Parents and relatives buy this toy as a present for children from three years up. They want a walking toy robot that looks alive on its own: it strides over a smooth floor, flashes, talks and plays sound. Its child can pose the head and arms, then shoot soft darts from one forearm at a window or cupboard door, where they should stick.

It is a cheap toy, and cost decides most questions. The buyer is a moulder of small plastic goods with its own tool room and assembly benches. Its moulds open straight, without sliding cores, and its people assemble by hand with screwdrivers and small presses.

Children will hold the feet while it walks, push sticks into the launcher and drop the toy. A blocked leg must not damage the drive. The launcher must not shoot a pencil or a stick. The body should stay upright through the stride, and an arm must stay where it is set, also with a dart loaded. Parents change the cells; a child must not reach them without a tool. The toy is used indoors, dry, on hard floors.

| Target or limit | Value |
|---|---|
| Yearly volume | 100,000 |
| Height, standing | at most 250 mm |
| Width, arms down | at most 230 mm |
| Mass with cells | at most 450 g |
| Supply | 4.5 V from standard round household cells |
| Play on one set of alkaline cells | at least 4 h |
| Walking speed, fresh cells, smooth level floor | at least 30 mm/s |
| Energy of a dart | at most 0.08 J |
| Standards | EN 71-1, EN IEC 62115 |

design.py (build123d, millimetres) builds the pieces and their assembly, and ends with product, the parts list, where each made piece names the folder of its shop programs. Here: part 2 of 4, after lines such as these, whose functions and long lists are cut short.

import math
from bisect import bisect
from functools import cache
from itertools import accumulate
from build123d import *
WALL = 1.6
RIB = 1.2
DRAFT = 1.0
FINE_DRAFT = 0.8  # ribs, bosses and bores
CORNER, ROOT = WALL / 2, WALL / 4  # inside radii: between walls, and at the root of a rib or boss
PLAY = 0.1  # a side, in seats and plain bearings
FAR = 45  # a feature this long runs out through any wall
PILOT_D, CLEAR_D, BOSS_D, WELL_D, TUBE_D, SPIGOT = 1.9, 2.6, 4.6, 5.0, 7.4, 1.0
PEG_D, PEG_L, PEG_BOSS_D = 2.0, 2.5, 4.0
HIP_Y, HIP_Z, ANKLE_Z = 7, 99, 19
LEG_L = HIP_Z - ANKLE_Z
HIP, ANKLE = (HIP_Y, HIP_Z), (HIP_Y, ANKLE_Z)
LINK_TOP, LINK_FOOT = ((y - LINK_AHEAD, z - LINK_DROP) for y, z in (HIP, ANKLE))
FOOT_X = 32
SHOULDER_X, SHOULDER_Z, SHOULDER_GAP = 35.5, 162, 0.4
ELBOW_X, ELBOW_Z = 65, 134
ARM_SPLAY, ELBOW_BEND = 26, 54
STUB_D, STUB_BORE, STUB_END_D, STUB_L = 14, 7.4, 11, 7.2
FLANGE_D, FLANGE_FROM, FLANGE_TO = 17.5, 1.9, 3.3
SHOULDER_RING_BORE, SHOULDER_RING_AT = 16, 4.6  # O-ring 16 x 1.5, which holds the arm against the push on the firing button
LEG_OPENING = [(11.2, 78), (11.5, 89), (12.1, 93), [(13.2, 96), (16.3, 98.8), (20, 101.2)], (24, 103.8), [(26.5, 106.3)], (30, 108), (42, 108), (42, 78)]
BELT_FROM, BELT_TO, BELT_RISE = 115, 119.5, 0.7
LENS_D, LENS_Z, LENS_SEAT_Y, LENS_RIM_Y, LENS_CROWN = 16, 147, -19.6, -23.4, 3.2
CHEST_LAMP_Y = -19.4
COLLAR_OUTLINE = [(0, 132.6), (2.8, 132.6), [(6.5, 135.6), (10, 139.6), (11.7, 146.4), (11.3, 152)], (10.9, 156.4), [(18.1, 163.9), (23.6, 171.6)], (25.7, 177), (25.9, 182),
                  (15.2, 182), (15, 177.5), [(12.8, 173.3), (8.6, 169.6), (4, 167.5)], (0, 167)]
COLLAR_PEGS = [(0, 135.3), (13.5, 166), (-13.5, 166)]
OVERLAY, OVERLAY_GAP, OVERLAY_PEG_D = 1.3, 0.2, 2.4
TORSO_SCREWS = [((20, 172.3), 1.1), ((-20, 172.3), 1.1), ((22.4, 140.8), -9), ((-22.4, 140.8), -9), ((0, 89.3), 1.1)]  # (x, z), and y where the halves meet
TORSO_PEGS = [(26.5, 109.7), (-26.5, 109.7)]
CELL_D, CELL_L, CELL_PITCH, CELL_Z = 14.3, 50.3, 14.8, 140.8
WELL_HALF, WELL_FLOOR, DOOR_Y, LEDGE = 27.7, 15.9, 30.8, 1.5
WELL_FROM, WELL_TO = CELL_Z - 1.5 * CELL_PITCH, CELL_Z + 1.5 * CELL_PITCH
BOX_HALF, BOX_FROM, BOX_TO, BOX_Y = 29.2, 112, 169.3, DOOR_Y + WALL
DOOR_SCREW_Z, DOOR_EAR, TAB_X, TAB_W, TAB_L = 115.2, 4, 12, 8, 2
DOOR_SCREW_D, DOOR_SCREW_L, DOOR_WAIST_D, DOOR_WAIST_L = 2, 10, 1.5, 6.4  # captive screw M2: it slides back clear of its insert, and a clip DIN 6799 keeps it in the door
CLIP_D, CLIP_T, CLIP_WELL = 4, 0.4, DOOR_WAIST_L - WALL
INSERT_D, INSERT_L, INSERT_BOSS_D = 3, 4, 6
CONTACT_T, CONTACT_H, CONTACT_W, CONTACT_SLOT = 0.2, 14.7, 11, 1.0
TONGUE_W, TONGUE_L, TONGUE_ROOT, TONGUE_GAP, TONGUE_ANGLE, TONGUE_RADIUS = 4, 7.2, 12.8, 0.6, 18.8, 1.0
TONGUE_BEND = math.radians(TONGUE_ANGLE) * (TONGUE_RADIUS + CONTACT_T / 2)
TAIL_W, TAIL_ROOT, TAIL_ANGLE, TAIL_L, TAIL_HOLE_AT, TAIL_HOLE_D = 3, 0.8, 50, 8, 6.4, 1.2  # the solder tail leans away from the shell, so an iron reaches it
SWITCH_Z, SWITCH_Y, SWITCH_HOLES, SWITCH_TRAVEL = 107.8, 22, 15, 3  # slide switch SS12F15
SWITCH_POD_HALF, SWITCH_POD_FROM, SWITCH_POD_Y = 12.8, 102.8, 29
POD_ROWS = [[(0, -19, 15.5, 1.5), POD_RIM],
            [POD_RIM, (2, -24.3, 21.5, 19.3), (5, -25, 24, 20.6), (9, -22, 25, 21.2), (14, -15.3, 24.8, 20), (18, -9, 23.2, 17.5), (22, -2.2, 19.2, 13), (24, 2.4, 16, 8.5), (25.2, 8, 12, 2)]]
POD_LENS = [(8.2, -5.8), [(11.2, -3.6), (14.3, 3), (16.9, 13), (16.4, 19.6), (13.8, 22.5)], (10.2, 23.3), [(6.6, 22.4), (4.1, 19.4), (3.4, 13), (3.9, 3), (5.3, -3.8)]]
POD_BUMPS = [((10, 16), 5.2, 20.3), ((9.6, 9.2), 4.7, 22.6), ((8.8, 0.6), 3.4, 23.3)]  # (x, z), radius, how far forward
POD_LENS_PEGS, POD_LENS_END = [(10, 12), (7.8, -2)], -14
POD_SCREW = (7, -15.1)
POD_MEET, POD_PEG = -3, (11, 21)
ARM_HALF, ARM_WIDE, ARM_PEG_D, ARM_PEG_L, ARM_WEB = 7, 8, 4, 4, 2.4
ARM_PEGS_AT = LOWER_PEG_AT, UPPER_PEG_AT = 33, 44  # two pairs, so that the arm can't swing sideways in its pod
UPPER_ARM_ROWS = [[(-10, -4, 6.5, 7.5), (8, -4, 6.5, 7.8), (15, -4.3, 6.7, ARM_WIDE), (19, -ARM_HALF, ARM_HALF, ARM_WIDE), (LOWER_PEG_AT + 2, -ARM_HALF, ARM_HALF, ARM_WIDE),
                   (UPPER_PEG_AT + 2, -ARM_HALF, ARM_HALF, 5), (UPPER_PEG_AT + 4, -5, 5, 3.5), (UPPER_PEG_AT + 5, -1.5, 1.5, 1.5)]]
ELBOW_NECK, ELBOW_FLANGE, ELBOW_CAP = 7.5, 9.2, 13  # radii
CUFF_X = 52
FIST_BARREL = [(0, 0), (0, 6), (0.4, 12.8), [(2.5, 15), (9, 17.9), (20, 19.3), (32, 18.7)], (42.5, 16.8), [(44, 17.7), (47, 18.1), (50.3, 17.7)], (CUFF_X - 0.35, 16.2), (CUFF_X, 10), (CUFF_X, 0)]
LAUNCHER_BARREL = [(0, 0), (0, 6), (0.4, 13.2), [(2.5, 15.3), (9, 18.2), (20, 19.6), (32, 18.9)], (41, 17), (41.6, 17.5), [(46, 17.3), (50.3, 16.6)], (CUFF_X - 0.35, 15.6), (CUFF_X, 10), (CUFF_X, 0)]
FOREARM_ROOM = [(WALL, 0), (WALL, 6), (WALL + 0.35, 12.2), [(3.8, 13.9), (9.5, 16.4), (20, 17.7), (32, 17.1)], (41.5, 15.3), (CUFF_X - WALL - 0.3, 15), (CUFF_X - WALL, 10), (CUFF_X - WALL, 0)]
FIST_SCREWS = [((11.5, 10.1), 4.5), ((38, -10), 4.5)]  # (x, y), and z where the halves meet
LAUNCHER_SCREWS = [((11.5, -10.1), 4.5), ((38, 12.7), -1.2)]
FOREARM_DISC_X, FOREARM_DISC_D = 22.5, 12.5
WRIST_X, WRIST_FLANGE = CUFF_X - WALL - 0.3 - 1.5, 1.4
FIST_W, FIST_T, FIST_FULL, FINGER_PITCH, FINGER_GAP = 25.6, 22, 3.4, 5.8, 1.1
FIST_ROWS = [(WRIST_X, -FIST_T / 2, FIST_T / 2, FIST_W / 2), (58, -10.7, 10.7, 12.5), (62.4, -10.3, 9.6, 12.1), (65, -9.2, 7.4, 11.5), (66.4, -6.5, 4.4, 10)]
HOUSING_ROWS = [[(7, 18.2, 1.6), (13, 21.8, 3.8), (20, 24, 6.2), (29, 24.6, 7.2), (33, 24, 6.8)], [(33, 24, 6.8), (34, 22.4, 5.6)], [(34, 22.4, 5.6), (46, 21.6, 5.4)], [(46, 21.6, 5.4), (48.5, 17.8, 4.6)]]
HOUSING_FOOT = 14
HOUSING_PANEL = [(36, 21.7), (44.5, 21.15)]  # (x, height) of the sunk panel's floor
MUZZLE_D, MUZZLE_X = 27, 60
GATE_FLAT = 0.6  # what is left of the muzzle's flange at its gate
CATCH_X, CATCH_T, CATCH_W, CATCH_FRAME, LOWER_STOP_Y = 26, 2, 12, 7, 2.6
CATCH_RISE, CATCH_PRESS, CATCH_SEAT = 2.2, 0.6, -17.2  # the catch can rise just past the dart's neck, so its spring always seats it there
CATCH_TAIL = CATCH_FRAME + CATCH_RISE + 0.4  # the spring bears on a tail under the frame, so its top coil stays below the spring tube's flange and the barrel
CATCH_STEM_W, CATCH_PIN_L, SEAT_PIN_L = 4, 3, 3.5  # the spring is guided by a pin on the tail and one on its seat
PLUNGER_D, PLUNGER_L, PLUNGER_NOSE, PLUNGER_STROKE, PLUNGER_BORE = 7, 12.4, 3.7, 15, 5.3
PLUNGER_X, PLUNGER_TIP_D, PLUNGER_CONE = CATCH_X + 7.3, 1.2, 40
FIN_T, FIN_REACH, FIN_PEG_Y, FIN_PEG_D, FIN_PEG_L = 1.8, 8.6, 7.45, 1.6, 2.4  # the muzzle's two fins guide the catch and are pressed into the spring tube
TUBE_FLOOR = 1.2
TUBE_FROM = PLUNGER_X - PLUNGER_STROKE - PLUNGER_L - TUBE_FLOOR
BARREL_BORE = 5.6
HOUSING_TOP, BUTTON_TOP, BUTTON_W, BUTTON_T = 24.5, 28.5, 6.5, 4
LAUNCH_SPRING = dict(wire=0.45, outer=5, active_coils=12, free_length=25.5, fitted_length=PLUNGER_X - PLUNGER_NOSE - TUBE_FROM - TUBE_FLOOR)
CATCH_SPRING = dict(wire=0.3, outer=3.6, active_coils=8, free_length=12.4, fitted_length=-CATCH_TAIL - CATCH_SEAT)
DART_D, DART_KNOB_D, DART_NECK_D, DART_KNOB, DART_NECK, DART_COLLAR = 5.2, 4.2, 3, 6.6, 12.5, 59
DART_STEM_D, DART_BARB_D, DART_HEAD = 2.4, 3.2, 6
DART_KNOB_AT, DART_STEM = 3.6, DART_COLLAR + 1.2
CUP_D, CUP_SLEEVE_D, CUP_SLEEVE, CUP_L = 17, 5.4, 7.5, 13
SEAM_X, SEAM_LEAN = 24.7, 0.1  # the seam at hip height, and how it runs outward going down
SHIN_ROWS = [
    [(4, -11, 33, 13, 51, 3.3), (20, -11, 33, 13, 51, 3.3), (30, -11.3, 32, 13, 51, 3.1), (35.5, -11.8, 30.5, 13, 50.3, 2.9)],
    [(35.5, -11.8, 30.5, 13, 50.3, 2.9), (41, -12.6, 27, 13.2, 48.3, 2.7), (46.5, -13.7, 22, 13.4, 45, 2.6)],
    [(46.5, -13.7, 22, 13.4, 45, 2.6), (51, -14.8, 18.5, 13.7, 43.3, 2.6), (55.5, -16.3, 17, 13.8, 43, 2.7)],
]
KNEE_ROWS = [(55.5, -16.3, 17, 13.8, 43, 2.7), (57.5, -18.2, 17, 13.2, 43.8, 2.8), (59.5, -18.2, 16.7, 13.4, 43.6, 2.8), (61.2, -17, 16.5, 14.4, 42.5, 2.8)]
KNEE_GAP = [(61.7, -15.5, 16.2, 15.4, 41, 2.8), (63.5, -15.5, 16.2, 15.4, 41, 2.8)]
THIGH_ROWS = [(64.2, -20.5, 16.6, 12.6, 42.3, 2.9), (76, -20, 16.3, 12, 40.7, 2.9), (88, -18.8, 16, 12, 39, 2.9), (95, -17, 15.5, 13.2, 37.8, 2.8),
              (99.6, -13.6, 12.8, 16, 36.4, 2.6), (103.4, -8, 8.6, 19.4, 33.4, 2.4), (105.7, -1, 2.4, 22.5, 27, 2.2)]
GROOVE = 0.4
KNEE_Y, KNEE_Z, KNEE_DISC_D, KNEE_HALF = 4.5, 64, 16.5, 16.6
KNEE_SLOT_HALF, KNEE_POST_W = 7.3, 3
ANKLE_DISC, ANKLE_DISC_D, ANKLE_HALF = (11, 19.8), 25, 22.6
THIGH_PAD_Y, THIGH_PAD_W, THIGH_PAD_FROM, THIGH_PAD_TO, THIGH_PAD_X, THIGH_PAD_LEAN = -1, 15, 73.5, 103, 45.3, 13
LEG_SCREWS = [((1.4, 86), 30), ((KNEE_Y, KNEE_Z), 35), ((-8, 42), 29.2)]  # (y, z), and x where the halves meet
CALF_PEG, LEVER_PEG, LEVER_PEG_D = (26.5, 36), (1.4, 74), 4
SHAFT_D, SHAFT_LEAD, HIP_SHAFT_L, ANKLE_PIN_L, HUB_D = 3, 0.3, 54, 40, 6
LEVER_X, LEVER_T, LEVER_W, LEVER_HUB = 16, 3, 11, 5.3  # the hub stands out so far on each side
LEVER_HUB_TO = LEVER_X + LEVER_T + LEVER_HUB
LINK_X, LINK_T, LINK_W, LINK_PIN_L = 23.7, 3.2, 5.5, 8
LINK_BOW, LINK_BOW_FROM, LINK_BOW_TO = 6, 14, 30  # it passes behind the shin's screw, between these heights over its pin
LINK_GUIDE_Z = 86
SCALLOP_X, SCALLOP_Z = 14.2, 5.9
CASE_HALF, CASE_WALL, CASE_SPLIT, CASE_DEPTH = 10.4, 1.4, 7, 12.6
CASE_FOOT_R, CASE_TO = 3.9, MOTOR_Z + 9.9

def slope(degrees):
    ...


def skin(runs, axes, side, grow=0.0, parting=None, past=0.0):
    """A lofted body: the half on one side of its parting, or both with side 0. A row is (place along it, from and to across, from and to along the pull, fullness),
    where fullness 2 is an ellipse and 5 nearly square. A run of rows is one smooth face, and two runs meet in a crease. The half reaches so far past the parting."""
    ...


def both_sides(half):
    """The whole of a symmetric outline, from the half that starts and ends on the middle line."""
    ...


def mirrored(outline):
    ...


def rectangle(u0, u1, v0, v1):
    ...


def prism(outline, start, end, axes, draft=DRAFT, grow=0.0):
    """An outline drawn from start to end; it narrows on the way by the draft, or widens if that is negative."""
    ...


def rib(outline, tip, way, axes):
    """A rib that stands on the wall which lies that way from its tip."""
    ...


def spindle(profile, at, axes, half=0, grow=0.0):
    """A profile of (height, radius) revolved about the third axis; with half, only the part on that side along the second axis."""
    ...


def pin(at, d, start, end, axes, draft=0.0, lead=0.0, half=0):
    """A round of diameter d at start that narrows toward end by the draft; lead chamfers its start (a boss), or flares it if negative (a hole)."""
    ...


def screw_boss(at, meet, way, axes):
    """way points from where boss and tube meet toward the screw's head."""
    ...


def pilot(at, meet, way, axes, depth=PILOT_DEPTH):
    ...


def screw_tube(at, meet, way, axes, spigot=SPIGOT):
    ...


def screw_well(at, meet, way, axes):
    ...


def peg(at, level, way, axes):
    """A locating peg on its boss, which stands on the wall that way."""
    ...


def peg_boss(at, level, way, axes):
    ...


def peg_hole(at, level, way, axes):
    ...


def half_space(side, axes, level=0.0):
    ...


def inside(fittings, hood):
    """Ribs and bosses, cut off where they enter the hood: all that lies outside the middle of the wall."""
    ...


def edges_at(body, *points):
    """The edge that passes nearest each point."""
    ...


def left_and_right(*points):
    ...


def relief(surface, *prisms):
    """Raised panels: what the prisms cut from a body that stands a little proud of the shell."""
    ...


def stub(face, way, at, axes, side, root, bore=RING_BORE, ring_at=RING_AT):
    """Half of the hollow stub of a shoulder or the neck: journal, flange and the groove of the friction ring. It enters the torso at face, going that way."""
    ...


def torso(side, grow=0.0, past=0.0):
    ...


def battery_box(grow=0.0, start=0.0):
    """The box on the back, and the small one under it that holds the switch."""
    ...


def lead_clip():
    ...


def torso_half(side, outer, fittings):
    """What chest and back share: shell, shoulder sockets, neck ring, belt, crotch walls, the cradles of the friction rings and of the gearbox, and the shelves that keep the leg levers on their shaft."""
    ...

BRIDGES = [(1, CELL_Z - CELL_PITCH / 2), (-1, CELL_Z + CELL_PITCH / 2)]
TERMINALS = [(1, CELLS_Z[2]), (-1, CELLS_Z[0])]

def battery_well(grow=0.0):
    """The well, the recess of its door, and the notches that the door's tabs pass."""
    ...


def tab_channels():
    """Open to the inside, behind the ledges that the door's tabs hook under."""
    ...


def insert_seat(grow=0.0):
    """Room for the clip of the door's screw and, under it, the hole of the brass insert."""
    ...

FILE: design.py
def make_back():
    vents = [prism(rectangle(way * 30, way * x, z, z + 1.3), 0, 4, "xzy") for way in (1, -1) for x, z in ((33.8, 131.6), (34.5, 134.6), (34.9, 137.6))]
    belt = prism(rectangle(-BOX_HALF - BELT_RISE, BOX_HALF + BELT_RISE, BELT_FROM + 0.5, BELT_TO - 0.5), BOX_Y - 0.5, 1, "xzy", -FINE_DRAFT)
    (_, crotch), _ = TORSO_SCREWS[-1]
    fittings = [
        *(screw_tube(at, meet, 1, "xzy") for at, meet in TORSO_SCREWS),
        *(peg(at, 0, 1, "xzy") for at in TORSO_PEGS),
        rib(rectangle(-RIB / 2, RIB / 2, crotch, HIP_Z - CASE_FOOT_R - 3 * PLAY), HIP_Y, 1, "xzy"),
        rib(rectangle(-RIB / 2, RIB / 2, 82, crotch), 1.5, 1, "xzy"),
        rib(rectangle(-7, 7, 146, 146 + RIB), CASE_DEPTH + PLAY, 1, "xzy").cut(lead_clip()),
        *(pin((way * SWITCH_HOLES / 2, SWITCH_Z), BOSS_D, SWITCH_Y, SWITCH_POD_Y, "xzy", -FINE_DRAFT) for way in (1, -1)),
    ]
    with BuildPart() as back:
        add(torso_half(1, [*battery_box(), belt, vents], fittings))
        # Walls of the well, and the boss of the door's screw
        add(prism(rectangle(-WELL_HALF - 1, WELL_HALF + 1, WELL_FROM - LEDGE - RIB, WELL_TO + LEDGE + RIB), WELL_FLOOR - WALL, BOX_Y - 0.5, "xzy", -FINE_DRAFT))
        add(prism(rectangle(-DOOR_EAR - RIB, DOOR_EAR + RIB, BOX_FROM + 0.8, WELL_FROM - 1), DOOR_Y - WALL, BOX_Y - 0.5, "xzy", 0))
        add(pin((0, DOOR_SCREW_Z), INSERT_BOSS_D, DOOR_Y - CLIP_WELL - INSERT_L - 2.2, DOOR_Y, "xzy", -FINE_DRAFT))
        # The well's floor blends into the sides of the box
        side_x, under = BOX_HALF - WALL + (DOOR_Y - WELL_FLOOR + WALL) * slope(FINE_DRAFT), WELL_FLOOR - WALL
        cove = [(side_x - CORNER, under), [(side_x - 0.3 * CORNER, under - 0.3 * CORNER)], (side_x + 0.03, under - CORNER), (side_x + 0.4, under - CORNER), (side_x + 0.4, under + 0.4), (side_x - CORNER, under + 0.4)]
        add([prism(outline, WELL_FROM - LEDGE - RIB, WELL_TO + LEDGE + RIB, "xyz", 0) for outline in (cove, mirrored(cove))])
        for pocket in battery_well():
            add(pocket, mode=Mode.SUBTRACT)
        add(tab_channels(), mode=Mode.SUBTRACT)
        # Ribs between the cells, and a slotted rail at each edge of each contact
        add([prism(rectangle(-19, 19, CELL_Z + way * CELL_PITCH / 2 - RIB / 2, CELL_Z + way * CELL_PITCH / 2 + RIB / 2), WELL_FLOOR + 4, WELL_FLOOR - 0.5, "xzy", -DRAFT) for way in (1, -1)])
        plates = [(way, z, CONTACT_W + CELL_PITCH) for way, z in BRIDGES] + [(way, z, CONTACT_W) for way, z in TERMINALS]
        slot, top = WELL_HALF - CONTACT_SLOT, WELL_FLOOR + CONTACT_H
        for way, z, width in plates:
            add([prism(rectangle(way * (slot - 1.2), way * (WELL_HALF + 0.6), z + end * (width / 2 - 1), z + end * (width / 2 + 2.3)), top, WELL_FLOOR - 0.5, "xzy", -FINE_DRAFT) for end in (1, -1)])
        add([prism(rectangle(way * slot, way * WELL_HALF, z - width / 2, z + width / 2), WELL_FLOOR, top + 1, "xzy", -FINE_DRAFT, 0.01) for way, z, width in plates], mode=Mode.SUBTRACT)
        window = WELL_HALF - TAIL_L * math.sin(math.radians(TAIL_ANGLE)) - 1
        add([prism(rectangle(way * window, way * WELL_HALF, z - TAIL_W / 2 - 0.3, z + TAIL_W / 2 + 0.3), WELL_FLOOR + 0.5, under - CORNER - 0.5, "xzy", 0) for way, z in TERMINALS], mode=Mode.SUBTRACT)
        add([screw_well(at, meet, 1, "xzy") for at, meet in TORSO_SCREWS], mode=Mode.SUBTRACT)
        add([insert_seat(), *(pilot((way * SWITCH_HOLES / 2, SWITCH_Z), SWITCH_Y, -1, "xzy", 6) for way in (1, -1))], mode=Mode.SUBTRACT)
        with BuildSketch(Plane.XZ.offset(-SWITCH_POD_Y)):
            with Locations((0, SWITCH_Z)):
                Rectangle(3.8 + SWITCH_TRAVEL, 3.8)
        extrude(amount=WALL + 0.5, mode=Mode.SUBTRACT)
        # Inside radii in the well, the box and the switch's pod, and where both stand on the shell; the corners that the contacts stand in stay square
        pod_x, pod_y, pod_z = SWITCH_POD_HALF - WALL, SWITCH_POD_Y - WALL, SWITCH_POD_FROM + WALL
        fillet(edges_at(back, (0, WELL_FLOOR, WELL_FROM), (0, WELL_FLOOR, WELL_TO), (0, DOOR_Y, BOX_TO - WALL), (0, pod_y, pod_z), (0, 17, BOX_TO), (0, 18.5, SWITCH_POD_FROM),
                        *left_and_right((BOX_HALF / 2, DOOR_Y, BOX_FROM + WALL), (pod_x, SWITCH_Y, pod_z), (pod_x, pod_y, SWITCH_Z))), CORNER)
        # Roots of the ribs between the cells, of the two screw tubes on the well's floor, and of the crotch's walls
        (tube_x, tube_z), _ = TORSO_SCREWS[2]
        fillet(edges_at(back, *((0, WELL_FLOOR, CELL_Z + way * CELL_PITCH / 2 + face * RIB / 2) for way in (1, -1) for face in (1, -1)),
                        *left_and_right((tube_x - TUBE_D / 2, under, tube_z), (LEG_OPENING[0][0] - WALL, 11, crotch - 3))), ROOT)
    return back.part


def make_battery_door():
    """Lies in XZ, its inner face at y = 0."""
    gap, top = 0.2, WELL_TO + LEDGE - 0.2
    with BuildPart() as door:
        with BuildSketch(Plane.XZ):
            with Locations((0, CELL_Z)):
                RectangleRounded(2 * (WELL_HALF + 0.3 - gap), WELL_TO - WELL_FROM + 2 * (LEDGE - gap), 0.8)
            with Locations((0, DOOR_SCREW_Z + 1)):
                RectangleRounded(2 * (DOOR_EAR - gap), 8, 1.5)
            with Locations((0, DOOR_SCREW_Z)):
                Circle(DOOR_SCREW_D / 2 + PLAY, mode=Mode.SUBTRACT)
        extrude(amount=-WALL)
        tab = [(PLAY, WELL_TO - 1), (PLAY, top), (-PLAY, top), (-PLAY, top + TAB_L - 0.4), (-0.5, top + TAB_L), (-WALL + PLAY, top + TAB_L), (-WALL + PLAY, WELL_TO - 1)]
        add([prism(tab, x - TAB_W / 2, x + TAB_W / 2, "yzx", 0) for x in (TAB_X, -TAB_X)])
        # Grip ribs
        with BuildSketch(Plane.XZ.offset(-WALL)):
            with Locations((0, WELL_FROM + 6)), GridLocations(1, 2.5, 1, 3):
                SlotOverall(14, 1.2)
        extrude(amount=-0.5)
    return door.part


def overlay_pegs(places, surface):
    """Pegs behind an overlay; each reaches through the wall under it."""
    depths = [surface.find_intersection_points(Axis((x, -60, z), (0, 1, 0)))[0][0].Y for x, z in places]
    return [pin(at, OVERLAY_PEG_D - PLAY, y + 3, y - 0.85, "xzy", -FINE_DRAFT, 0.3) for at, y in zip(places, depths)]


def make_collar():
    with BuildPart() as collar:
        add(torso(-1, OVERLAY + OVERLAY_GAP, 0.2) & prism(both_sides(COLLAR_OUTLINE)[1:], -0.2, -30, "xzy", FINE_DRAFT, 0.15))
        add(torso(-1, OVERLAY_GAP, 0.3), mode=Mode.SUBTRACT)
        add(overlay_pegs(COLLAR_PEGS, torso(-1)))
        with BuildSketch(Plane.XZ.offset(15)):
            with Locations((0, LENS_Z)):
                Circle(LENS_D / 2 + 0.5)
        extrude(amount=12, mode=Mode.SUBTRACT)
    return collar.part


def make_chest_lens():
    """A dome on a flange, with the socket of the chest lamp inside; its axis is z, its flange's face at z = 0."""
    rim, r, wall = LENS_SEAT_Y - LENS_RIM_Y, LENS_D / 2, 1.3
    with BuildPart() as lens:
        with BuildSketch(Plane.XZ):
            with BuildLine():
                Polyline((r - wall - 0.1, rim - 0.7), (r - wall, -wall), (r + 1.6, -wall), (r + 1.6, 0), (r, 0), (r - 0.1, rim))
                TangentArc((0, rim + LENS_CROWN), (r - 0.1, rim), tangent=(1, 0))
                Line((0, rim + LENS_CROWN), (0, rim + LENS_CROWN - wall))
                TangentArc((0, rim + LENS_CROWN - wall), (r - wall - 0.1, rim - 0.7), tangent=(1, 0))
            make_face()
        revolve(axis=Axis.Z)
        mouth = LENS_SEAT_Y - CHEST_LAMP_Y + 1
        add(pin((0, 0), 5.3, mouth, rim + LENS_CROWN - wall + 0.2, "xyz", -DRAFT))
        add(pin((0, 0), 3.05, mouth, mouth + 4.5, "xyz", lead=-0.2), mode=Mode.SUBTRACT)
    return lens.part


def contact_outline(cells, tail=((0, 0),)):
    """The flat plate of a contact for so many cells: x along the well's wall, y up from its floor. A barb at each edge bites into the rail."""
    half = (CONTACT_W + (cells - 1) * CELL_PITCH) / 2
    return both_sides([*tail, (half - 0.6, 0), (half - 0.1, 0.8), (half - 0.1, 8), (half + 0.4, 10), (half + 0.4, 11), (half - 0.1, 11.3), (half - 0.1, CONTACT_H), (0, CONTACT_H)])[1:]


def tongue_places(cells):
    return [(k - (cells - 1) / 2) * CELL_PITCH for k in range(cells)]


def contact(cells):
    """A stamped plate with a lanced tongue for each cell."""
    with BuildPart() as plate:
        with BuildSketch():
            Polygon(*contact_outline(cells), align=None)
            with Locations(*((x, TONGUE_ROOT) for x in tongue_places(cells))):
                Rectangle(TONGUE_W + 2 * TONGUE_GAP, TONGUE_L + TONGUE_BEND + TONGUE_GAP, align=(Align.CENTER, Align.MAX), mode=Mode.SUBTRACT)
        extrude(amount=CONTACT_T)
        for x in tongue_places(cells):
            with BuildSketch(Plane.YZ.offset(x)):
                with BuildLine():
                    root = JernArc((TONGUE_ROOT, CONTACT_T / 2), (-1, 0), TONGUE_RADIUS + CONTACT_T / 2, -TONGUE_ANGLE)
                    Line(root @ 1, root @ 1 + (root % 1) * TONGUE_L)
                trace(line_width=CONTACT_T)
            extrude(amount=TONGUE_W / 2, both=True)
    return plate.part


def make_bridge_contact():
    return contact(2)


# The tail's hole, on the face that the cell sees; z is square to the tail and y runs up it
TAIL = Pos(0, -TAIL_ROOT, TONGUE_RADIUS + CONTACT_T) * Rot(-TAIL_ANGLE, 0, 0) * Pos(0, -TAIL_HOLE_AT, -TONGUE_RADIUS)


def make_end_contact():
    """A contact with a bent solder tail, which passes a window in the well's floor."""
    with BuildPart() as end:
        add(contact(1))
        with BuildSketch(Plane.YZ):
            with BuildLine():
                Line((0, CONTACT_T / 2), (-TAIL_ROOT, CONTACT_T / 2))
                bend = JernArc((-TAIL_ROOT, CONTACT_T / 2), (-1, 0), TONGUE_RADIUS + CONTACT_T / 2, -TAIL_ANGLE)
                Line(bend @ 1, bend @ 1 + (bend % 1) * TAIL_L)
            trace(line_width=CONTACT_T)
        extrude(amount=TAIL_W / 2, both=True)
        with Locations(TAIL):
            Cylinder(TAIL_HOLE_D / 2, 1, mode=Mode.SUBTRACT)
    return end.part


# ================================================================ Arms
# A pod's origin is on the shoulder axis at its inner face. An upper arm's is the elbow, with z up the arm.
# A forearm's is the elbow too, with x toward the hand and the seam in z = 0.
POD_X = SHOULDER_X + SHOULDER_GAP
ARM_IN_POD = Pos(ELBOW_X - POD_X, 0, ELBOW_Z - SHOULDER_Z) * Rot(0, -ARM_SPLAY, 0)
ARM_PEGS = [tuple((ARM_IN_POD * Pos(0, 0, z)).position)[::2] for z in ARM_PEGS_AT]
FOREARM_IN_ARM = Rot(90 - ELBOW_BEND, 0, 0) * Plane((0, 0, 0), x_dir=(0, -1, 0), z_dir=(-1, 0, 1)).location


def pod(side, grow=0.0, past=0.0):
    return skin([[(x, bottom, top, -half, half, 2.4) for x, bottom, top, half in run] for run in POD_ROWS], "xzy", side, grow, past=past)


@cache
def pod_hood(side):
    return half_space(side, "xzy").cut(pod(side, -WALL / 2, 0.3))


def pod_openings(side, grow=0.0):
    """The way out for the upper arm, and the bore of the stub."""
    deep, wide = ARM_HALF + 2 * PLAY + grow, ARM_WIDE + 3 * PLAY + grow
    # The bore is wider under the friction ring, so that the stub isn't thick there
    start, step, r, hollow = -SHOULDER_GAP - STUB_L, -SHOULDER_GAP - FLANGE_TO, STUB_BORE / 2 + grow, SHOULDER_RING_BORE / 2 - 2.5 + grow
    bore = [(start, 0), (start, hollow), (step, hollow), (step, r), (4, r), (4, 0)]
    return [skin([[(z, -wide, wide, -deep, deep, 2.8) for z in (5, LOWER_PEG_AT + 2)]], "zxy", side, past=0.05).moved(ARM_IN_POD), spindle(bore, (0, 0), "zyx", side)]


@cache
def pod_half(side):
    seats = [pin(at, ARM_PEG_D + 2.4, side * (ARM_HALF + 2 * PLAY), side * FAR, "xzy", -FINE_DRAFT) for at in ARM_PEGS]
    with BuildPart() as half:
        add(pod(side))
        add(stub(-SHOULDER_GAP, -1, (0, 0), "zyx", side, 1.7, SHOULDER_RING_BORE, SHOULDER_RING_AT))
        # The round cap on the outer face
        add(spindle([(-3, 0), (-3, 8), (0.6, 7.4), (1.4, 6), (1.7, 1), (1.7, 0)], (0, 0), "zyx", side).moved(Pos(23.4, 0, 8) * Rot(0, 14, 0)))
        add(pod(side, -WALL, 0.5), mode=Mode.SUBTRACT)
        add(pod_openings(side), mode=Mode.SUBTRACT)
        if side < 0:
            add(inside([*seats, screw_boss(POD_SCREW, POD_MEET, 1, "xzy"), peg_boss(POD_PEG, 0, -1, "xzy")], pod_hood(side)))
            add([pilot(POD_SCREW, POD_MEET, 1, "xzy"), peg_hole(POD_PEG, 0, -1, "xzy"), *(pin(at, OVERLAY_PEG_D + PLAY, -15, -25, "xzy") for at in POD_LENS_PEGS)], mode=Mode.SUBTRACT)
        else:
            # A web joins the screw's tube to the sloping wall beside it
            web = [tuple(Vector(corner).rotate(Axis.Z, -37) + Vector(POD_SCREW))[:2] for corner in rectangle(0, 7, -2.9, 2.9)]
            add(inside([*seats, screw_tube(POD_SCREW, POD_MEET, 1, "xzy"), peg(POD_PEG, 0, 1, "xzy")], pod_hood(side)))
            add(inside([rib(web, PLAY, 1, "xzy")], pod_hood(side)))
            add(screw_well(POD_SCREW, POD_MEET, 1, "xzy"), mode=Mode.SUBTRACT)
        add([pin(at, ARM_PEG_D + 2 * PLAY, side * (ARM_HALF + 2 * PLAY), side * 17, "xzy", FINE_DRAFT, -0.3) for at in ARM_PEGS], mode=Mode.SUBTRACT)
    return half.part


def other_hand(shape):
    with BuildPart() as twin:
        add(shape)
        mirror(about=Plane.YZ, mode=Mode.REPLACE)
    return twin.part


def make_left_pod_front():
    return pod_half(-1)


def make_left_pod_back():
    return pod_half(1)


def make_right_pod_front():
    return other_hand(pod_half(-1))


def make_right_pod_back():
    return other_hand(pod_half(1))


@cache
def make_left_pod_lens():
    """A teardrop with three round bumps."""
    with BuildPart() as lens:
        add(pod(-1, OVERLAY + OVERLAY_GAP) & prism(POD_LENS, POD_LENS_END, -30, "xzy", DRAFT, 0.1))
        add([spindle([(5 - y, 0), (5 - y, r), (1.5 - y, r - 0.3), [(0.45 - y, 0.55 * r)], (-y, 0)], at, "xzy") for at, r, y in POD_BUMPS])
        add(pod(-1, OVERLAY_GAP), mode=Mode.SUBTRACT)
        add(overlay_pegs(POD_LENS_PEGS, pod(-1)))
    return lens.part


def make_right_pod_lens():
    return other_hand(make_left_pod_lens())


def octagon(radius):
    return [(radius * math.cos(k * math.pi / 4), radius * math.sin(k * math.pi / 4)) for k in range(8)]


def make_upper_arm():
    """A truss with a strut in front. Two pairs of pegs hold it in the pod; an eight-sided neck between two flanges holds it in the forearm."""
    along, wall = Rot(90 - ELBOW_BEND, 0, 0) * Rot(0, 0, -90), WALL + 0.3
    behind = lambda t, x: tuple((along * Pos(x, 0, t)).position)[1:]
    with BuildPart() as arm:
        add(skin([[(z, front, back, -half, half, 2.6) for z, front, back, half in run] for run in UPPER_ARM_ROWS], "zyx", 0))
        add(pin((0, -4.9), 2.6, -2, 18.5, "xyz"))
        add(prism(rectangle(-20, 20, -20, 20), -0.8, 30, "yzx", 0).moved(along), mode=Mode.SUBTRACT)
        add(spindle([(-2.7, 0), (-1.9, ELBOW_CAP - 2), (-0.9, ELBOW_CAP), (-0.2, ELBOW_CAP - 0.2), (0.2, 6), (0.2, 0)], (0, 0), "yzx").moved(along * Pos(-0.15, 0, 0)))
        add(prism(octagon(ELBOW_NECK), -0.5, wall + 0.5, "yzx", 0).moved(along))
        add(spindle([(wall - 0.2, 0), (wall - 0.2, 6), (wall, ELBOW_FLANGE), (wall + 1.2, ELBOW_FLANGE), (wall + 1.8, 0)], (0, 0), "yzx").moved(along))
        add([pin((0, z), ARM_PEG_D, way * (ARM_HALF + ARM_PEG_L), way * 5, "xzy", lead=0.4) for z in ARM_PEGS_AT for way in (1, -1)])
        upper = [(-2, 19), (4.2, 17.5), (4.2, UPPER_PEG_AT), (3.2, UPPER_PEG_AT + 2), (-3.2, UPPER_PEG_AT + 2), (-4.2, UPPER_PEG_AT), (-4.2, 21.5)]
        lower = [(-1.6, 16.5), behind(4, -3), behind(-2.2, -3), (4, 15)]
        neck = [behind(4.2, 0.2), behind(4.2, wall - 0.3), behind(-4.2, wall - 0.3), behind(-4.2, 0.2)]
        add([prism(pocket, way * ARM_WEB / 2, way * 14, "yzx", -FINE_DRAFT) for pocket in (upper, lower, neck) for way in (1, -1)], mode=Mode.SUBTRACT)
    return arm.part


def barrel(profile, side, grow=0.0):
    return spindle(profile, (0, 0), "yzx", side, grow)


def gun_housing(grow=0.0, past=0.0):
    """The raised housing on top of the launcher: a pointed hump round the button, and a narrower one that runs to the cuff."""
    return skin([[(x, -half, half, 0, crest, 4) for x, crest, half in run] for run in HOUSING_ROWS], "xyz", 1, grow, lambda x: HOUSING_FOOT, past)


@cache
def forearm_hood(side, launcher):
    hood = half_space(side, "xyz").cut(spindle(FOREARM_ROOM, (0, 0), "yzx", grow=WALL / 2))
    return hood.cut(gun_housing(-WALL / 2, 0.5)) if launcher and side > 0 else hood


def forearm_openings(side, launcher, grow=0.0):
    """For the elbow's neck, for fist or muzzle, and for the firing button."""
    elbow = prism(octagon(ELBOW_NECK + PLAY), -1, 4, "yzx", 0, grow)
    if launcher:
        button = prism(rectangle(CATCH_X - BUTTON_T / 2, CATCH_X + BUTTON_T / 2, -BUTTON_W / 2, BUTTON_W / 2), HOUSING_TOP + 0.5, HOUSING_TOP - 5, "xyz", -DRAFT, 2 * PLAY + grow)
        return [elbow, pin((0, 0), MUZZLE_D + 3 * PLAY + 2 * grow, CUFF_X - 3, CUFF_X + 1, "yzx"), *[button] * (side > 0)]
    t, w = FIST_T / 2 + 2 * PLAY + grow, FIST_W / 2 + 2 * PLAY + grow
    return [elbow, skin([[(x, -t, t, -w, w, FIST_FULL) for x in (CUFF_X - 3, CUFF_X + 1)]], "xyz", side, past=0.05)]


def cross_rib(x, side, notch, half=20, tip=0):
    """A rib across a forearm half, with a round cradle."""
    return rib(rectangle(x, x + RIB, -half, half), side * tip, side, "xyz").cut(pin((0, 0), notch, x - 2, x + 3, "yzx"))

def forearm_half(side, launcher, outer, fittings):
    with BuildPart() as half:
        add(barrel(LAUNCHER_BARREL if launcher else FIST_BARREL, side))
        for solid in outer:
            add(solid)
        add(spindle(FOREARM_ROOM, (0, 0), "yzx"), mode=Mode.SUBTRACT)
        if launcher and side > 0:
            add(gun_housing(-WALL, 1), mode=Mode.SUBTRACT)
        add(forearm_openings(side, launcher), mode=Mode.SUBTRACT)
        post, places = screw_boss if side > 0 else screw_tube, LAUNCHER_SCREWS if launcher else FIST_SCREWS
        add(inside([*fittings, *(post(at, meet, -1, "xyz") for at, meet in places)], forearm_hood(side, launcher)))
        add([(pilot if side > 0 else screw_well)(at, meet, -1, "xyz") for at, meet in places], mode=Mode.SUBTRACT)
    return half.part


FOREARM_DISC = [(14, 0), (14, FOREARM_DISC_D / 2 + 0.6), (20, FOREARM_DISC_D / 2), (21, FOREARM_DISC_D / 2 - 1), (21.1, FOREARM_DISC_D / 2 - 2), (21.3, 1), (21.3, 0)]


def fist_forearm(side):
    outer = [spindle(FOREARM_DISC, (FOREARM_DISC_X, 0), "xzy", side)]
    if side > 0:
        panel = [(6, -10), (6, 0), (31, 0.8), (34, -1.2), (41, -1.2), (41, -9.5), (34, -9.5), (31, -11.5)]
        outer.append(relief(barrel([*FIST_BARREL[:5], (FIST_BARREL[4][0], 0)], side, 0.6), prism(panel, 5, 25, "xyz", 2)))
    return forearm_half(side, False, outer, [cross_rib(WRIST_X - 2.5 * PLAY - RIB, side, 20)])


def make_fist_forearm_top():
    return fist_forearm(1)


def make_fist_forearm_bottom():
    return fist_forearm(-1)


SPRING_TUBE_TO = CATCH_X - CATCH_T / 2 - 2 * PLAY
BARREL_FROM = CATCH_X + CATCH_T / 2 + 2 * PLAY
GUIDE_D = PLUNGER_D + 3 * PLAY


def launcher_forearm(side):
    """A round cap lies on each seam, the outer one in a pointed frame. The top carries the housing, the bottom a panel."""
    proud = barrel([*LAUNCHER_BARREL[:5], (LAUNCHER_BARREL[4][0], 0)], side, 0.6)
    frame = [(11, 0), (17, -4.5), (28, -5), (31.5, -3), (39, 0), (31.5, 3), (28, 5), (17, 4.5)]
    outer = [*(spindle([(way * (h + 0.3), r) for h, r in FOREARM_DISC], (FOREARM_DISC_X, 0), "xzy", side) for way in (1, -1)), relief(proud, prism(frame, 10, 25, "xzy", 0))]
    flange, barrel_rib, beside = SPRING_TUBE_TO - 2 * RIB - PLAY, BARREL_FROM + 1.4, BUTTON_W / 2 + 0.7
    along = lambda y, tip, start=flange + 0.6, thick=RIB: [rib(rectangle(start, barrel_rib + 0.6, way * y, way * (y + thick)), side * tip, side, "xyz") for way in (1, -1)]
    flange_rib = cross_rib(flange, side, GUIDE_D + 2.8 + 2 * PLAY, tip=PEG_BOSS_D / 2 + 2 * PLAY)
    fittings = [
        cross_rib(TUBE_FROM + 1, side, GUIDE_D + 2.4 + PLAY, 6.2),
        cross_rib(barrel_rib, side, GUIDE_D + 2.4 + 2 * PLAY, CATCH_W / 2 + 1.5, FIN_T / 2 + 2 * PLAY),
        cross_rib(WRIST_X - 2.5 * PLAY - RIB, side, MUZZLE_D - 3),
    ]
    if side > 0:
        knob = [(17.8, 14), (22.2, 14), (22.1, 18.2), [(21.5, 19.7), (20, 20.3), (18.5, 19.7)], (17.9, 18.2)]
        (x0, z0), (x1, z1) = HOUSING_PANEL
        panel = prism([(x0, z0), (x1, z1), (x1 + 0.5, HOUSING_TOP), (x0 - 0.5, HOUSING_TOP)], -3, 3, "xzy", 0)
        outer += [gun_housing().cut(panel), prism(knob, -9.8, 9.8, "xzy", 0)]
        # The upper stops of the catch, a gap for its button, and the key of the muzzle
        fittings += [*along(beside, CATCH_FRAME + CATCH_RISE + 0.04, thick=WALL), flange_rib.cut(prism(rectangle(20, 26, -beside - 0.2, beside + 0.2), -1, 30, "xyz", FINE_DRAFT)),
                     rib(rectangle(WRIST_X - 0.5, CUFF_X - 1, -1, 1), MUZZLE_D / 2 + 0.2, 1, "xyz")]
    else:
        outer.append(relief(proud, prism(rectangle(24.5, 39.5, -7.5, 7.5), -10, -25, "xyz", 2)))
        # The lower stops of the catch, and the seat of its spring, which stands on a pin
        fittings += [*along(LOWER_STOP_Y, CATCH_FRAME + CATCH_PRESS + 0.04), flange_rib,
                     rib(rectangle(flange + 0.6, barrel_rib + 0.6, -3, 3), CATCH_SEAT - 0.03, -1, "xyz"), pin((CATCH_X, 0), 2.5, CATCH_SEAT + SEAT_PIN_L, CATCH_SEAT - 0.5, "xyz", -FINE_DRAFT, 0.5)]
    # Radii where the cross ribs meet the barrel: (x of the rib's face, degrees from the seam)
    roots = [(TUBE_FROM + 1, 90), (TUBE_FROM + 1 + RIB, 90), (flange + RIB, 40), (flange + RIB, 140)]
    if side < 0:
        roots += [(flange, 40), (barrel_rib + RIB, 90), (WRIST_X - 2.5 * PLAY - RIB, 40)]
    with BuildPart() as half:
        add(forearm_half(side, True, outer, fittings))
        fillet(edges_at(half, *(Vector(x, 16, 0).rotate(Axis.X, side * angle) for x, angle in roots)), CORNER)
        if side < 0:
            fillet(edges_at(half, *((x, way * LOWER_STOP_Y, -11) for x in (flange + RIB, barrel_rib) for way in (1, -1))), CORNER)
    return half.part


def make_launcher_forearm_top():
    return launcher_forearm(1)


def make_launcher_forearm_bottom():
    return launcher_forearm(-1)


def fist_body(grow=0.0):
    """Set in by so much all round, and then open at the wrist."""
    rows = [(x + grow * share, back - grow, palm + grow, -half - grow, half + grow, FIST_FULL) for share, (x, back, palm, half) in zip((1, 0, 0.4, 0.8, 1), FIST_ROWS)]
    return skin([rows[:2], rows[1:]], "xyz", 0)


def make_fist():
    """In the forearm's frame: the palm faces +y and the thumb lies at +z."""
    across, tip, gap = lambda x: Plane.YZ.offset(x), FIST_ROWS[-1][0], FINGER_GAP / 2
    with BuildPart() as fist:
        add(fist_body())
        # Grooves between the fingers, at their two joints, and at the heel of the hand
        grooves = [*(rectangle(-14, 8.6, k * FINGER_PITCH - gap, k * FINGER_PITCH + gap) for k in (-1, 0, 1)), *(rectangle(y - gap, y + gap, -15, 15) for y in (-6, 1.2)), rectangle(7.6, 14, -15, 15)]
        under = fist_body(-0.8)
        for groove in grooves:
            add(prism(groove, CUFF_X + 6.6, tip + 1, "yzx", -2).cut(under), mode=Mode.SUBTRACT)
        # Thumb: its root, and its tip across the first finger
        with BuildSketch(across(CUFF_X + 5)):
            with Locations((6.6, 7.4)):
                RectangleRounded(5.6, 6.4, 2.6)
        extrude(amount=tip - CUFF_X - 5.6, taper=4)
        with BuildSketch(across(tip - 5)):
            with Locations((5.6, 4)):
                RectangleRounded(5, 11, 2.3)
        extrude(amount=6, taper=8)
        with BuildSketch(across(WRIST_X)):
            RectangleRounded(FIST_T + 3.6, 9, 1)
        extrude(amount=WRIST_FLANGE)
        add(fist_body(-2), mode=Mode.SUBTRACT)
    return fist.part


def on_cone(d):
    """Where the plunger's cone has that diameter, from its tip."""
    return (PLUNGER_TIP_D - d) / 2 / slope(PLUNGER_CONE)


def make_muzzle():
    """In the forearm's frame: the black cap and, behind it, the barrel whose seat stops the plunger."""
    r, face, tube = MUZZLE_D / 2, MUZZLE_X - 1.2, GUIDE_D / 2 + RIB
    with BuildPart() as muzzle:
        with BuildSketch():
            Polygon((WRIST_X, r - WALL), (WRIST_X, r + 1.2), (WRIST_X + WRIST_FLANGE, r + 1.2), (WRIST_X + WRIST_FLANGE, r), (CUFF_X + 3, r - 0.1), (MUZZLE_X - 1.6, r - 0.9), (MUZZLE_X - 1.4, r - 1.7),
                    (MUZZLE_X, r - 2.2), (MUZZLE_X, r - 3.3), (face, r - 3.7), (face, 4.9), (MUZZLE_X + 1.3, 4.5), (MUZZLE_X + 1.3, BARREL_BORE / 2 + 0.7), (MUZZLE_X + 0.8, BARREL_BORE / 2 + 0.3),
                    (PLUNGER_X + on_cone(BARREL_BORE), BARREL_BORE / 2), (PLUNGER_X + on_cone(GUIDE_D), GUIDE_D / 2), (BARREL_FROM + 0.4, GUIDE_D / 2 + 0.06), (BARREL_FROM, GUIDE_D / 2 + 0.3), (BARREL_FROM, tube), (face - WALL, tube + 0.35), (face - WALL, r - WALL - 0.9), align=None)
        revolve(axis=Axis.X)
        with BuildSketch(Plane.YZ.offset(face)):
            with PolarLocations(7.4, 6):
                Circle(1.6)
        extrude(amount=0.9, taper=10)
        with BuildSketch(Plane.YZ.offset(face + 0.9)):
            with PolarLocations(7.4, 6):
                Circle(0.6)
        extrude(amount=-0.7, mode=Mode.SUBTRACT)
        # Two fins run back past the catch, and end in pegs
        for way in (1, -1):
            add(prism(rectangle(way * (GUIDE_D / 2 + 0.7), way * FIN_REACH, -FIN_T / 2, FIN_T / 2), BARREL_FROM, face - WALL + 0.3, "yzx", -0.55))
            add(prism(rectangle(way * (CATCH_W / 2 + 3 * PLAY), way * FIN_REACH, -FIN_T / 2, FIN_T / 2), SPRING_TUBE_TO, BARREL_FROM, "yzx", 0))
            add(pin((way * FIN_PEG_Y, 0), FIN_PEG_D, SPRING_TUBE_TO - FIN_PEG_L, SPRING_TUBE_TO, "yzx", lead=0.3))
        # The notch that a rib in the cuff enters
        with BuildSketch(Plane.YZ.offset(WRIST_X)):
            with Locations((0, r + 1.1)):
                Rectangle(2.3, 2)
        extrude(amount=WRIST_FLANGE, mode=Mode.SUBTRACT)
        # A flat on the flange keeps the gate's vestige off the cuff
        split(bisect_by=Plane.XZ.offset(-r - GATE_FLAT), keep=Keep.TOP)
        fillet(edges_at(muzzle, *((face - WALL, 0, z) for z in (r - WALL, tube, -tube))), CORNER)
    return muzzle.part


def make_spring_tube():
    """In the forearm's frame. With the muzzle pressed into its two ears, it closes the launcher into one cartridge."""
    r = GUIDE_D / 2
    with BuildPart() as tube:
        with BuildSketch():
            Polygon((TUBE_FROM, 0), (TUBE_FROM, r + RIB), (SPRING_TUBE_TO - RIB, r + RIB + 0.2), (SPRING_TUBE_TO - RIB, CATCH_FRAME), (SPRING_TUBE_TO, CATCH_FRAME), (SPRING_TUBE_TO, r + 0.5), (SPRING_TUBE_TO - 0.4, r + 0.18),
                    (TUBE_FROM + TUBE_FLOOR, r), (TUBE_FROM + TUBE_FLOOR, 1.7), (TUBE_FROM + 8.5, 1.5), (TUBE_FROM + 9, 1), (TUBE_FROM + 9, 0), align=None)
        revolve(axis=Axis.X)
        with BuildSketch(Plane.YZ.offset(SPRING_TUBE_TO)):
            SlotCenterToCenter(2 * FIN_PEG_Y, PEG_BOSS_D)
            Circle(r + 0.7, mode=Mode.SUBTRACT)
        extrude(amount=-FIN_PEG_L)
        # Six-sided holes, whose flats give way to the round pegs without splitting the ears
        with BuildSketch(Plane.YZ.offset(SPRING_TUBE_TO)):
            with Locations((FIN_PEG_Y, 0), (-FIN_PEG_Y, 0)):
                RegularPolygon(FIN_PEG_D / 2 - 0.03, 6, major_radius=False)
        extrude(amount=-FIN_PEG_L, mode=Mode.SUBTRACT)
        add([pin((way * FIN_PEG_Y, 0), FIN_PEG_D + 0.5, SPRING_TUBE_TO, SPRING_TUBE_TO - 0.5, "yzx", 35) for way in (1, -1)], mode=Mode.SUBTRACT)
    return tube.part


def make_plunger():
    """A cup over the launch spring, its nose at z = 0; the cone cams the catch aside."""
    r = PLUNGER_D / 2
    with BuildPart() as plunger:
        with BuildSketch(Plane.XZ):
            Polygon((0, 0), (PLUNGER_TIP_D / 2, 0), (r - 0.1, on_cone(PLUNGER_D - 0.2)), (r, -PLUNGER_L), (PLUNGER_BORE / 2 + 0.02, -PLUNGER_L), (PLUNGER_BORE / 2 - 0.07, -PLUNGER_NOSE), (0, -PLUNGER_NOSE), align=None)
        revolve(axis=Axis.Z)
    return plunger.part


def make_catch():
    """Firing button and catch in one; the dart passes along x and the button lies at +y. The lower edge of its window rides on the plunger, and rises into the neck of a loaded dart."""
    sill, waist, tip = -PLUNGER_D / 2, -CATCH_TAIL - CATCH_PIN_L / 2, -CATCH_TAIL - CATCH_PIN_L
    with BuildPart() as catch:
        with BuildSketch(Plane.YZ):
            RectangleRounded(2 * CATCH_FRAME, CATCH_W, 0.8)
            with Locations((-CATCH_TAIL, 0)):
                Rectangle(CATCH_TAIL + HOUSING_TOP - 3, CATCH_STEM_W, align=(Align.MIN, Align.CENTER))
            Polygon((-CATCH_TAIL, -1), (-CATCH_TAIL, 1), (waist, 1), (tip, 0.5), (tip, -0.5), (waist, -1), align=None)
            with Locations((sill, 0)):
                Rectangle(PLUNGER_D + CATCH_PRESS + 0.4, GUIDE_D + 0.3, align=(Align.MIN, Align.CENTER), mode=Mode.SUBTRACT)
        extrude(amount=CATCH_T / 2, both=True)
        add(prism([(0, sill), (CATCH_T / 2, sill - 0.8), (CATCH_T / 2, sill)], -GUIDE_D / 2, GUIDE_D / 2, "xyz", 0), mode=Mode.SUBTRACT)
        with BuildSketch(Plane.YZ):
            with Locations((BUTTON_TOP - 4.5, 0)):
                RectangleRounded(9, BUTTON_W, 2.8)
        extrude(amount=BUTTON_T / 2, both=True, taper=DRAFT)
        chamfer([edge for face in catch.faces().filter_by(Plane.YZ) if abs(face.center().X) > CATCH_T / 2 + 0.5 for edge in face.edges()], 0.6)
    return catch.part


def coil(outer, wire, fitted_length, **_):
    with BuildPart() as spring:
        with BuildSketch():
            Circle(outer / 2)
            Circle(outer / 2 - wire, mode=Mode.SUBTRACT)
        extrude(amount=fitted_length)
    return spring.part


def make_launch_spring():
    return coil(**LAUNCH_SPRING)


def make_catch_spring():
    return coil(**CATCH_SPRING)


def make_dart_shaft():
    """Along z from the tail: knob, neck, fluted shaft, collar and barbed head."""
    r, stem = DART_D / 2, DART_STEM
    with BuildPart() as shaft:
        with BuildSketch(Plane.XZ):
            with BuildLine():
                Spline((0, 0), (1.3, 0.7), (DART_KNOB_D / 2, DART_KNOB_AT), tangents=((1, 0), (0, 1)))
                Polyline((DART_KNOB_D / 2, DART_KNOB_AT), (DART_KNOB_D / 2, DART_KNOB - 1), (DART_NECK_D / 2, DART_KNOB - 0.95), (DART_NECK_D / 2, DART_NECK - 3), (r - 0.5, DART_NECK), (r, DART_NECK + 0.4), (r, DART_COLLAR),
                         (r + 0.4, DART_COLLAR + 0.2), (r + 0.4, stem), (DART_STEM_D / 2, stem), (DART_STEM_D / 2, stem + DART_HEAD - 2.5), (DART_BARB_D / 2, stem + DART_HEAD - 2.4),
                         (DART_STEM_D / 2 - 0.3, stem + DART_HEAD), (0, stem + DART_HEAD), (0, 0))
            make_face()
        revolve(axis=Axis.Z)
        flute = [(1.1, 1.1), (1, 3), (3, 3), (3, 1.1)]
        add([prism([(u * x, v * y) for x, y in flute], DART_NECK + 1, DART_COLLAR - 1, "xyz", 0) for u in (1, -1) for v in (1, -1)], mode=Mode.SUBTRACT)
    return shaft.part


def make_suction_cup():
    """Moulded over the dart's barbed head; its sleeve stands on z = 0."""
    r, rim = CUP_SLEEVE_D / 2, CUP_D / 2
    with BuildPart() as cup:
        with BuildSketch(Plane.XZ):
            with BuildLine():
                Polyline((r + 0.1, CUP_SLEEVE), (r, 0), (DART_STEM_D / 2, 0), (DART_STEM_D / 2, DART_HEAD - 2.5), (DART_BARB_D / 2, DART_HEAD - 2.4), (DART_STEM_D / 2 - 0.3, DART_HEAD), (0, DART_HEAD), (0, CUP_SLEEVE + 1.5))
                TangentArc((0, CUP_SLEEVE + 1.5), (rim - 0.6, CUP_L - 1), tangent=(1, 0))
                Polyline((rim - 0.6, CUP_L - 1), (rim, CUP_L - 1), (rim, CUP_L - 1.6))
                ThreePointArc((rim, CUP_L - 1.6), (5.8, CUP_SLEEVE + 1.5), (r + 0.1, CUP_SLEEVE))
            make_face()
        revolve(axis=Axis.Z)
    return cup.part


# ================================================================ Legs
# The left leg is modelled where it stands. side 1 is its outer half, -1 its inner half.
def leg_seam(z):
    return SEAM_X + (HIP_Z - z) * SEAM_LEAN


def leg(side, grow=0.0, past=0.0):
    """Shin, knee and thigh are one body; two grooves part the shin into plates."""
    runs = [list(run) for run in SHIN_ROWS]
    if not grow:
        for k in (2, 1):
            z, front, back, inner, outer, n = runs[k][0]
            (z0, *below), (z1, *above) = runs[k - 1][-2], runs[k][1]
            lean = [(b - a) / (z1 - z0) * GROOVE for a, b in zip(below, above)]
            lower, upper = ((z + way * GROOVE, *(v + way * d for v, d in zip(runs[k][0][1:], lean))) for way in (-1, 1))
            root = (z, front + GROOVE, back - GROOVE, inner + GROOVE, outer - GROOVE, n)
            runs[k - 1][-1], runs[k][0] = lower, upper
            runs[k:k] = [[lower, root], [root, upper]]
    runs += [KNEE_ROWS, [KNEE_ROWS[-1], KNEE_GAP[0]], KNEE_GAP, [KNEE_GAP[1], THIGH_ROWS[0]], THIGH_ROWS]
    return skin(runs, "zyx", side, grow, leg_seam, past)


def leg_discs(side, grow=0.0):
    """The round caps at knee and ankle, and on the outer half the pad on the thigh."""
    centre, knee, ankle = leg_seam(KNEE_Z), KNEE_DISC_D / 2, ANKLE_DISC_D / 2
    knee_cap = [(6, 0), (6, knee + 0.4), (KNEE_HALF - 2.3, knee - 0.3), (KNEE_HALF, knee - 2.3), (KNEE_HALF, 0)]
    ankle_cap = [(15, 0), (15, ankle + 0.2), (19.3, ankle - 0.2), (ANKLE_HALF, ankle - 4), (ANKLE_HALF, 0)]
    discs = [spindle([(centre + side * h, r) for h, r in knee_cap], (KNEE_Y, KNEE_Z), "yzx", grow=grow)]
    discs.append(spindle([(FOOT_X + side * (h + grow * 2 * (h < 16)), r) for h, r in ankle_cap], ANKLE_DISC, "yzx", grow=grow))
    return discs + ([thigh_pad(THIGH_PAD_W / 2 + grow, grow)] if side > 0 else [])


def thigh_pad(r, top):
    """An upright capsule on the thigh; its face leans in toward the hip."""
    low, high = THIGH_PAD_FROM + THIGH_PAD_W / 2, THIGH_PAD_TO - THIGH_PAD_W / 2
    with BuildPart() as pad:
        with BuildSketch(Plane.YZ.offset(30)):
            with Locations((THIGH_PAD_Y, (low + high) / 2)):
                SlotCenterToCenter(high - low, 2 * (r + 1), rotation=90)
        extrude(amount=18, taper=6)
        split(bisect_by=Plane((THIGH_PAD_X + top, 0, THIGH_PAD_FROM), z_dir=(1, 0, slope(THIGH_PAD_LEAN))), keep=Keep.BOTTOM)
        split(bisect_by=Plane((33, 0, THIGH_PAD_TO + 1.2 + top), z_dir=(0.6, 0, 1)), keep=Keep.BOTTOM)
    return pad.part.solid()


def past_leg_seam(side):
    return prism([(leg_seam(-50), -50), (leg_seam(160), 160), (SEAM_X + side * 100, 160), (SEAM_X + side * 100, -50)], -100, 100, "xzy", 0)


@cache
def leg_hood(side):
    return past_leg_seam(side).cut(leg(side, -WALL / 2, 0.5)).cut(*leg_discs(side, -WALL / 2))


def leg_windows(side, grow=0.0):
    """The arch over the foot and, in the inner half, the window for the lever and the link's shaft."""
    r, (y, z) = ANKLE_DISC_D / 2 + 0.5, ANKLE_DISC
    round_ankle = [(y + r * math.cos(math.radians(a)), z + r * math.sin(math.radians(a))) for a in range(175, 356, 30)]
    arch_line = [(-20, 33.6), (-10, 32.6), [(-6.6, 29.8), (-4, 25.4)], round_ankle[0], round_ankle[1:-1], round_ankle[-1], [(26, 21.3)], (31, 23.5), (42, 24.5), (42, -2), (-20, -2)]
    windows = [prism(arch_line, FOOT_X - side * 4, FOOT_X + side * 26, "yzx", -FINE_DRAFT, grow - 0.2)]
    if side < 0:
        (y, z), rear = LINK_TOP, HIP_Y + 4.8
        window = [(y - 2.4, z - 3.7), (y + 2.4, z - 3.7), (y + 4, HIP_Z - 3.6), (rear, HIP_Z - 3.6), (rear, 112), (y + 2, 112), (y + 2, z + 5), (y - 2.4, z + 3.4)]
        windows.append(prism(window, SEAM_X + 2, 8, "yzx", -FINE_DRAFT, grow))
    return windows


def knee_slot(side, grow=0.0):
    """The slot across the front of the knee, which ends at a post on each side."""
    (low, front, *_), (high, *_) = KNEE_GAP
    seam = leg_seam(low)
    return prism(rectangle(front - 0.3, front + 4.5, low - 0.3, high + 0.2), seam - side, seam + side * (KNEE_SLOT_HALF + grow), "yzx", FINE_DRAFT, grow)


def link_centre(z):
    """The y of the link's upper stretch at that height."""
    return LINK_TOP[0] + LINK_BOW * (LINK_TOP[1] - z) / (LEG_L - LINK_BOW_TO)


@cache
def leg_half(side):
    knee, cheek = (KNEE_Y, KNEE_Z), FOOT_X + side * (SCALLOP_X + 0.7)
    calf_seam = leg_seam(CALF_PEG[1])
    fittings = [pin(ANKLE, HUB_D, cheek, cheek + side * 10, "yzx", -DRAFT)]
    if side > 0:
        fittings += [*(screw_boss(at, meet, -1, "yzx") for at, meet in LEG_SCREWS), peg_boss(CALF_PEG, calf_seam, 1, "yzx"), pin(HIP, HUB_D - 0.4, LEVER_HUB_TO + PLAY, 45, "yzx", -FINE_DRAFT)]
        # One web braces the hip's boss; the other keeps the link's eye on its shaft
        fittings += [rib(rectangle(HIP_Y - RIB / 2, HIP_Y + RIB / 2, HIP_Z - 8, HIP_Z + 9), SEAM_X + 1.2, 1, "yzx"),
                     rib(rectangle(LINK_TOP[0] + 2.2, LINK_TOP[0] + 2.2 + RIB, HIP_Z - 8, HIP_Z + 9), LINK_X + LINK_T / 2 + 3 * PLAY, 1, "yzx")]
    else:
        fittings += [*(screw_tube(at, meet, -1, "yzx") for at, meet in LEG_SCREWS), peg(CALF_PEG, calf_seam, -1, "yzx"), pin(LEG_SCREWS[0][0], TUBE_D + 2.4, LEVER_X - PLAY / 2, 10, "yzx", -DRAFT),
                     pin(LEVER_PEG, LEVER_PEG_D + 1.2, LEVER_X - PLAY / 2, 10, "yzx", -DRAFT), pin(LEVER_PEG, LEVER_PEG_D, LEVER_X + LEVER_T + 0.5, LEVER_X - 1, "yzx", lead=0.4)]
        # The link lies on a stepped rib, between its step and the screw's tube, so its eye waits in line for the shaft
        centre = link_centre(LINK_GUIDE_Z)
        fittings += [rib(rectangle(-25, y, LINK_GUIDE_Z - RIB / 2, LINK_GUIDE_Z + RIB / 2), x, -1, "yzx") for y, x in ((centre - 0.5, LINK_X - LINK_T / 2 - 3 * PLAY), (centre - LINK_W / 2 - 0.8, LINK_X + 1))]
    with BuildPart() as half:
        add(leg(side))
        add(leg_discs(side))
        post = [(leg_seam(KNEE_GAP[0][0]) + side * (KNEE_SLOT_HALF + x), KNEE_GAP[0][1] + y) for x, y in ((-0.3, 3), (-0.3, 0), (0.6 * KNEE_POST_W, 0.1), (0.9 * KNEE_POST_W, 0.7), (KNEE_POST_W, 1.6), (KNEE_POST_W, 4))]
        add(prism(post, KNEE_ROWS[-1][0] - 0.2, THIGH_ROWS[0][0] + 0.2, "xyz", 0))
        add(leg(side, -WALL, 1), mode=Mode.SUBTRACT)
        add(leg_discs(side, -WALL), mode=Mode.SUBTRACT)
        add([*leg_windows(side), knee_slot(side)], mode=Mode.SUBTRACT)
        add(inside(fittings, leg_hood(side)))
        holes = [pin(ANKLE, SHAFT_D + 2 * PLAY, cheek, FOOT_X + side * (ANKLE_PIN_L / 2 + 0.3), "yzx", FINE_DRAFT, -0.3)]
        if side > 0:
            holes += [*(pilot(at, meet, -1, "yzx") for at, meet in LEG_SCREWS), peg_hole(CALF_PEG, calf_seam, 1, "yzx"), pin(HIP, SHAFT_D + 2.5 * PLAY, LEVER_HUB_TO + PLAY, 31, "yzx", FINE_DRAFT, -0.3)]
        else:
            holes += [screw_well(at, meet, -1, "yzx") for at, meet in LEG_SCREWS]
        add(holes, mode=Mode.SUBTRACT)
        # Sunk middles of the caps
        ankle_face, knee_face = FOOT_X + side * ANKLE_HALF, leg_seam(KNEE_Z) + side * KNEE_HALF
        add([pin(at, d, x + side * 0.1, x - side * 0.4, "yzx", 20) for at, d, x in ((ANKLE_DISC, 13, ankle_face), (knee, 8.6, knee_face))], mode=Mode.SUBTRACT)
        # A hub in the ankle's cap, and a groove down its bevel in front and behind
        add(pin(ANKLE_DISC, 9.4, ankle_face - side * 0.5, ankle_face, "yzx", 20))
        (y, z), r = ANKLE_DISC, ANKLE_DISC_D / 2
        bevel = [(r - 4.6, ANKLE_HALF + 0.1), (r + 0.2, 18.3), (r + 0.2, ANKLE_HALF + 0.1)]
        add([prism([(FOOT_X + side * h, y + way * u) for u, h in bevel], z - 0.8, z + 0.8, "xyz", 0) for way in (1, -1)], mode=Mode.SUBTRACT)
        if side > 0:
            # A disc and two bars on the thigh's pad
            with BuildSketch(Plane((THIGH_PAD_X, THIGH_PAD_Y, THIGH_PAD_FROM), x_dir=(0, 1, 0), z_dir=(1, 0, slope(THIGH_PAD_LEAN)))):
                with Locations((0, 7.5)):
                    Circle(3.6)
                with Locations((0, 17), (0, 21)):
                    SlotOverall(9, 1.8)
            extrude(amount=0.5, taper=25)
    return half.part


def make_left_leg_outer():
    return leg_half(1)


def make_left_leg_inner():
    return leg_half(-1)


def make_right_leg_outer():
    return other_hand(leg_half(1))


def make_right_leg_inner():
    return other_hand(leg_half(-1))
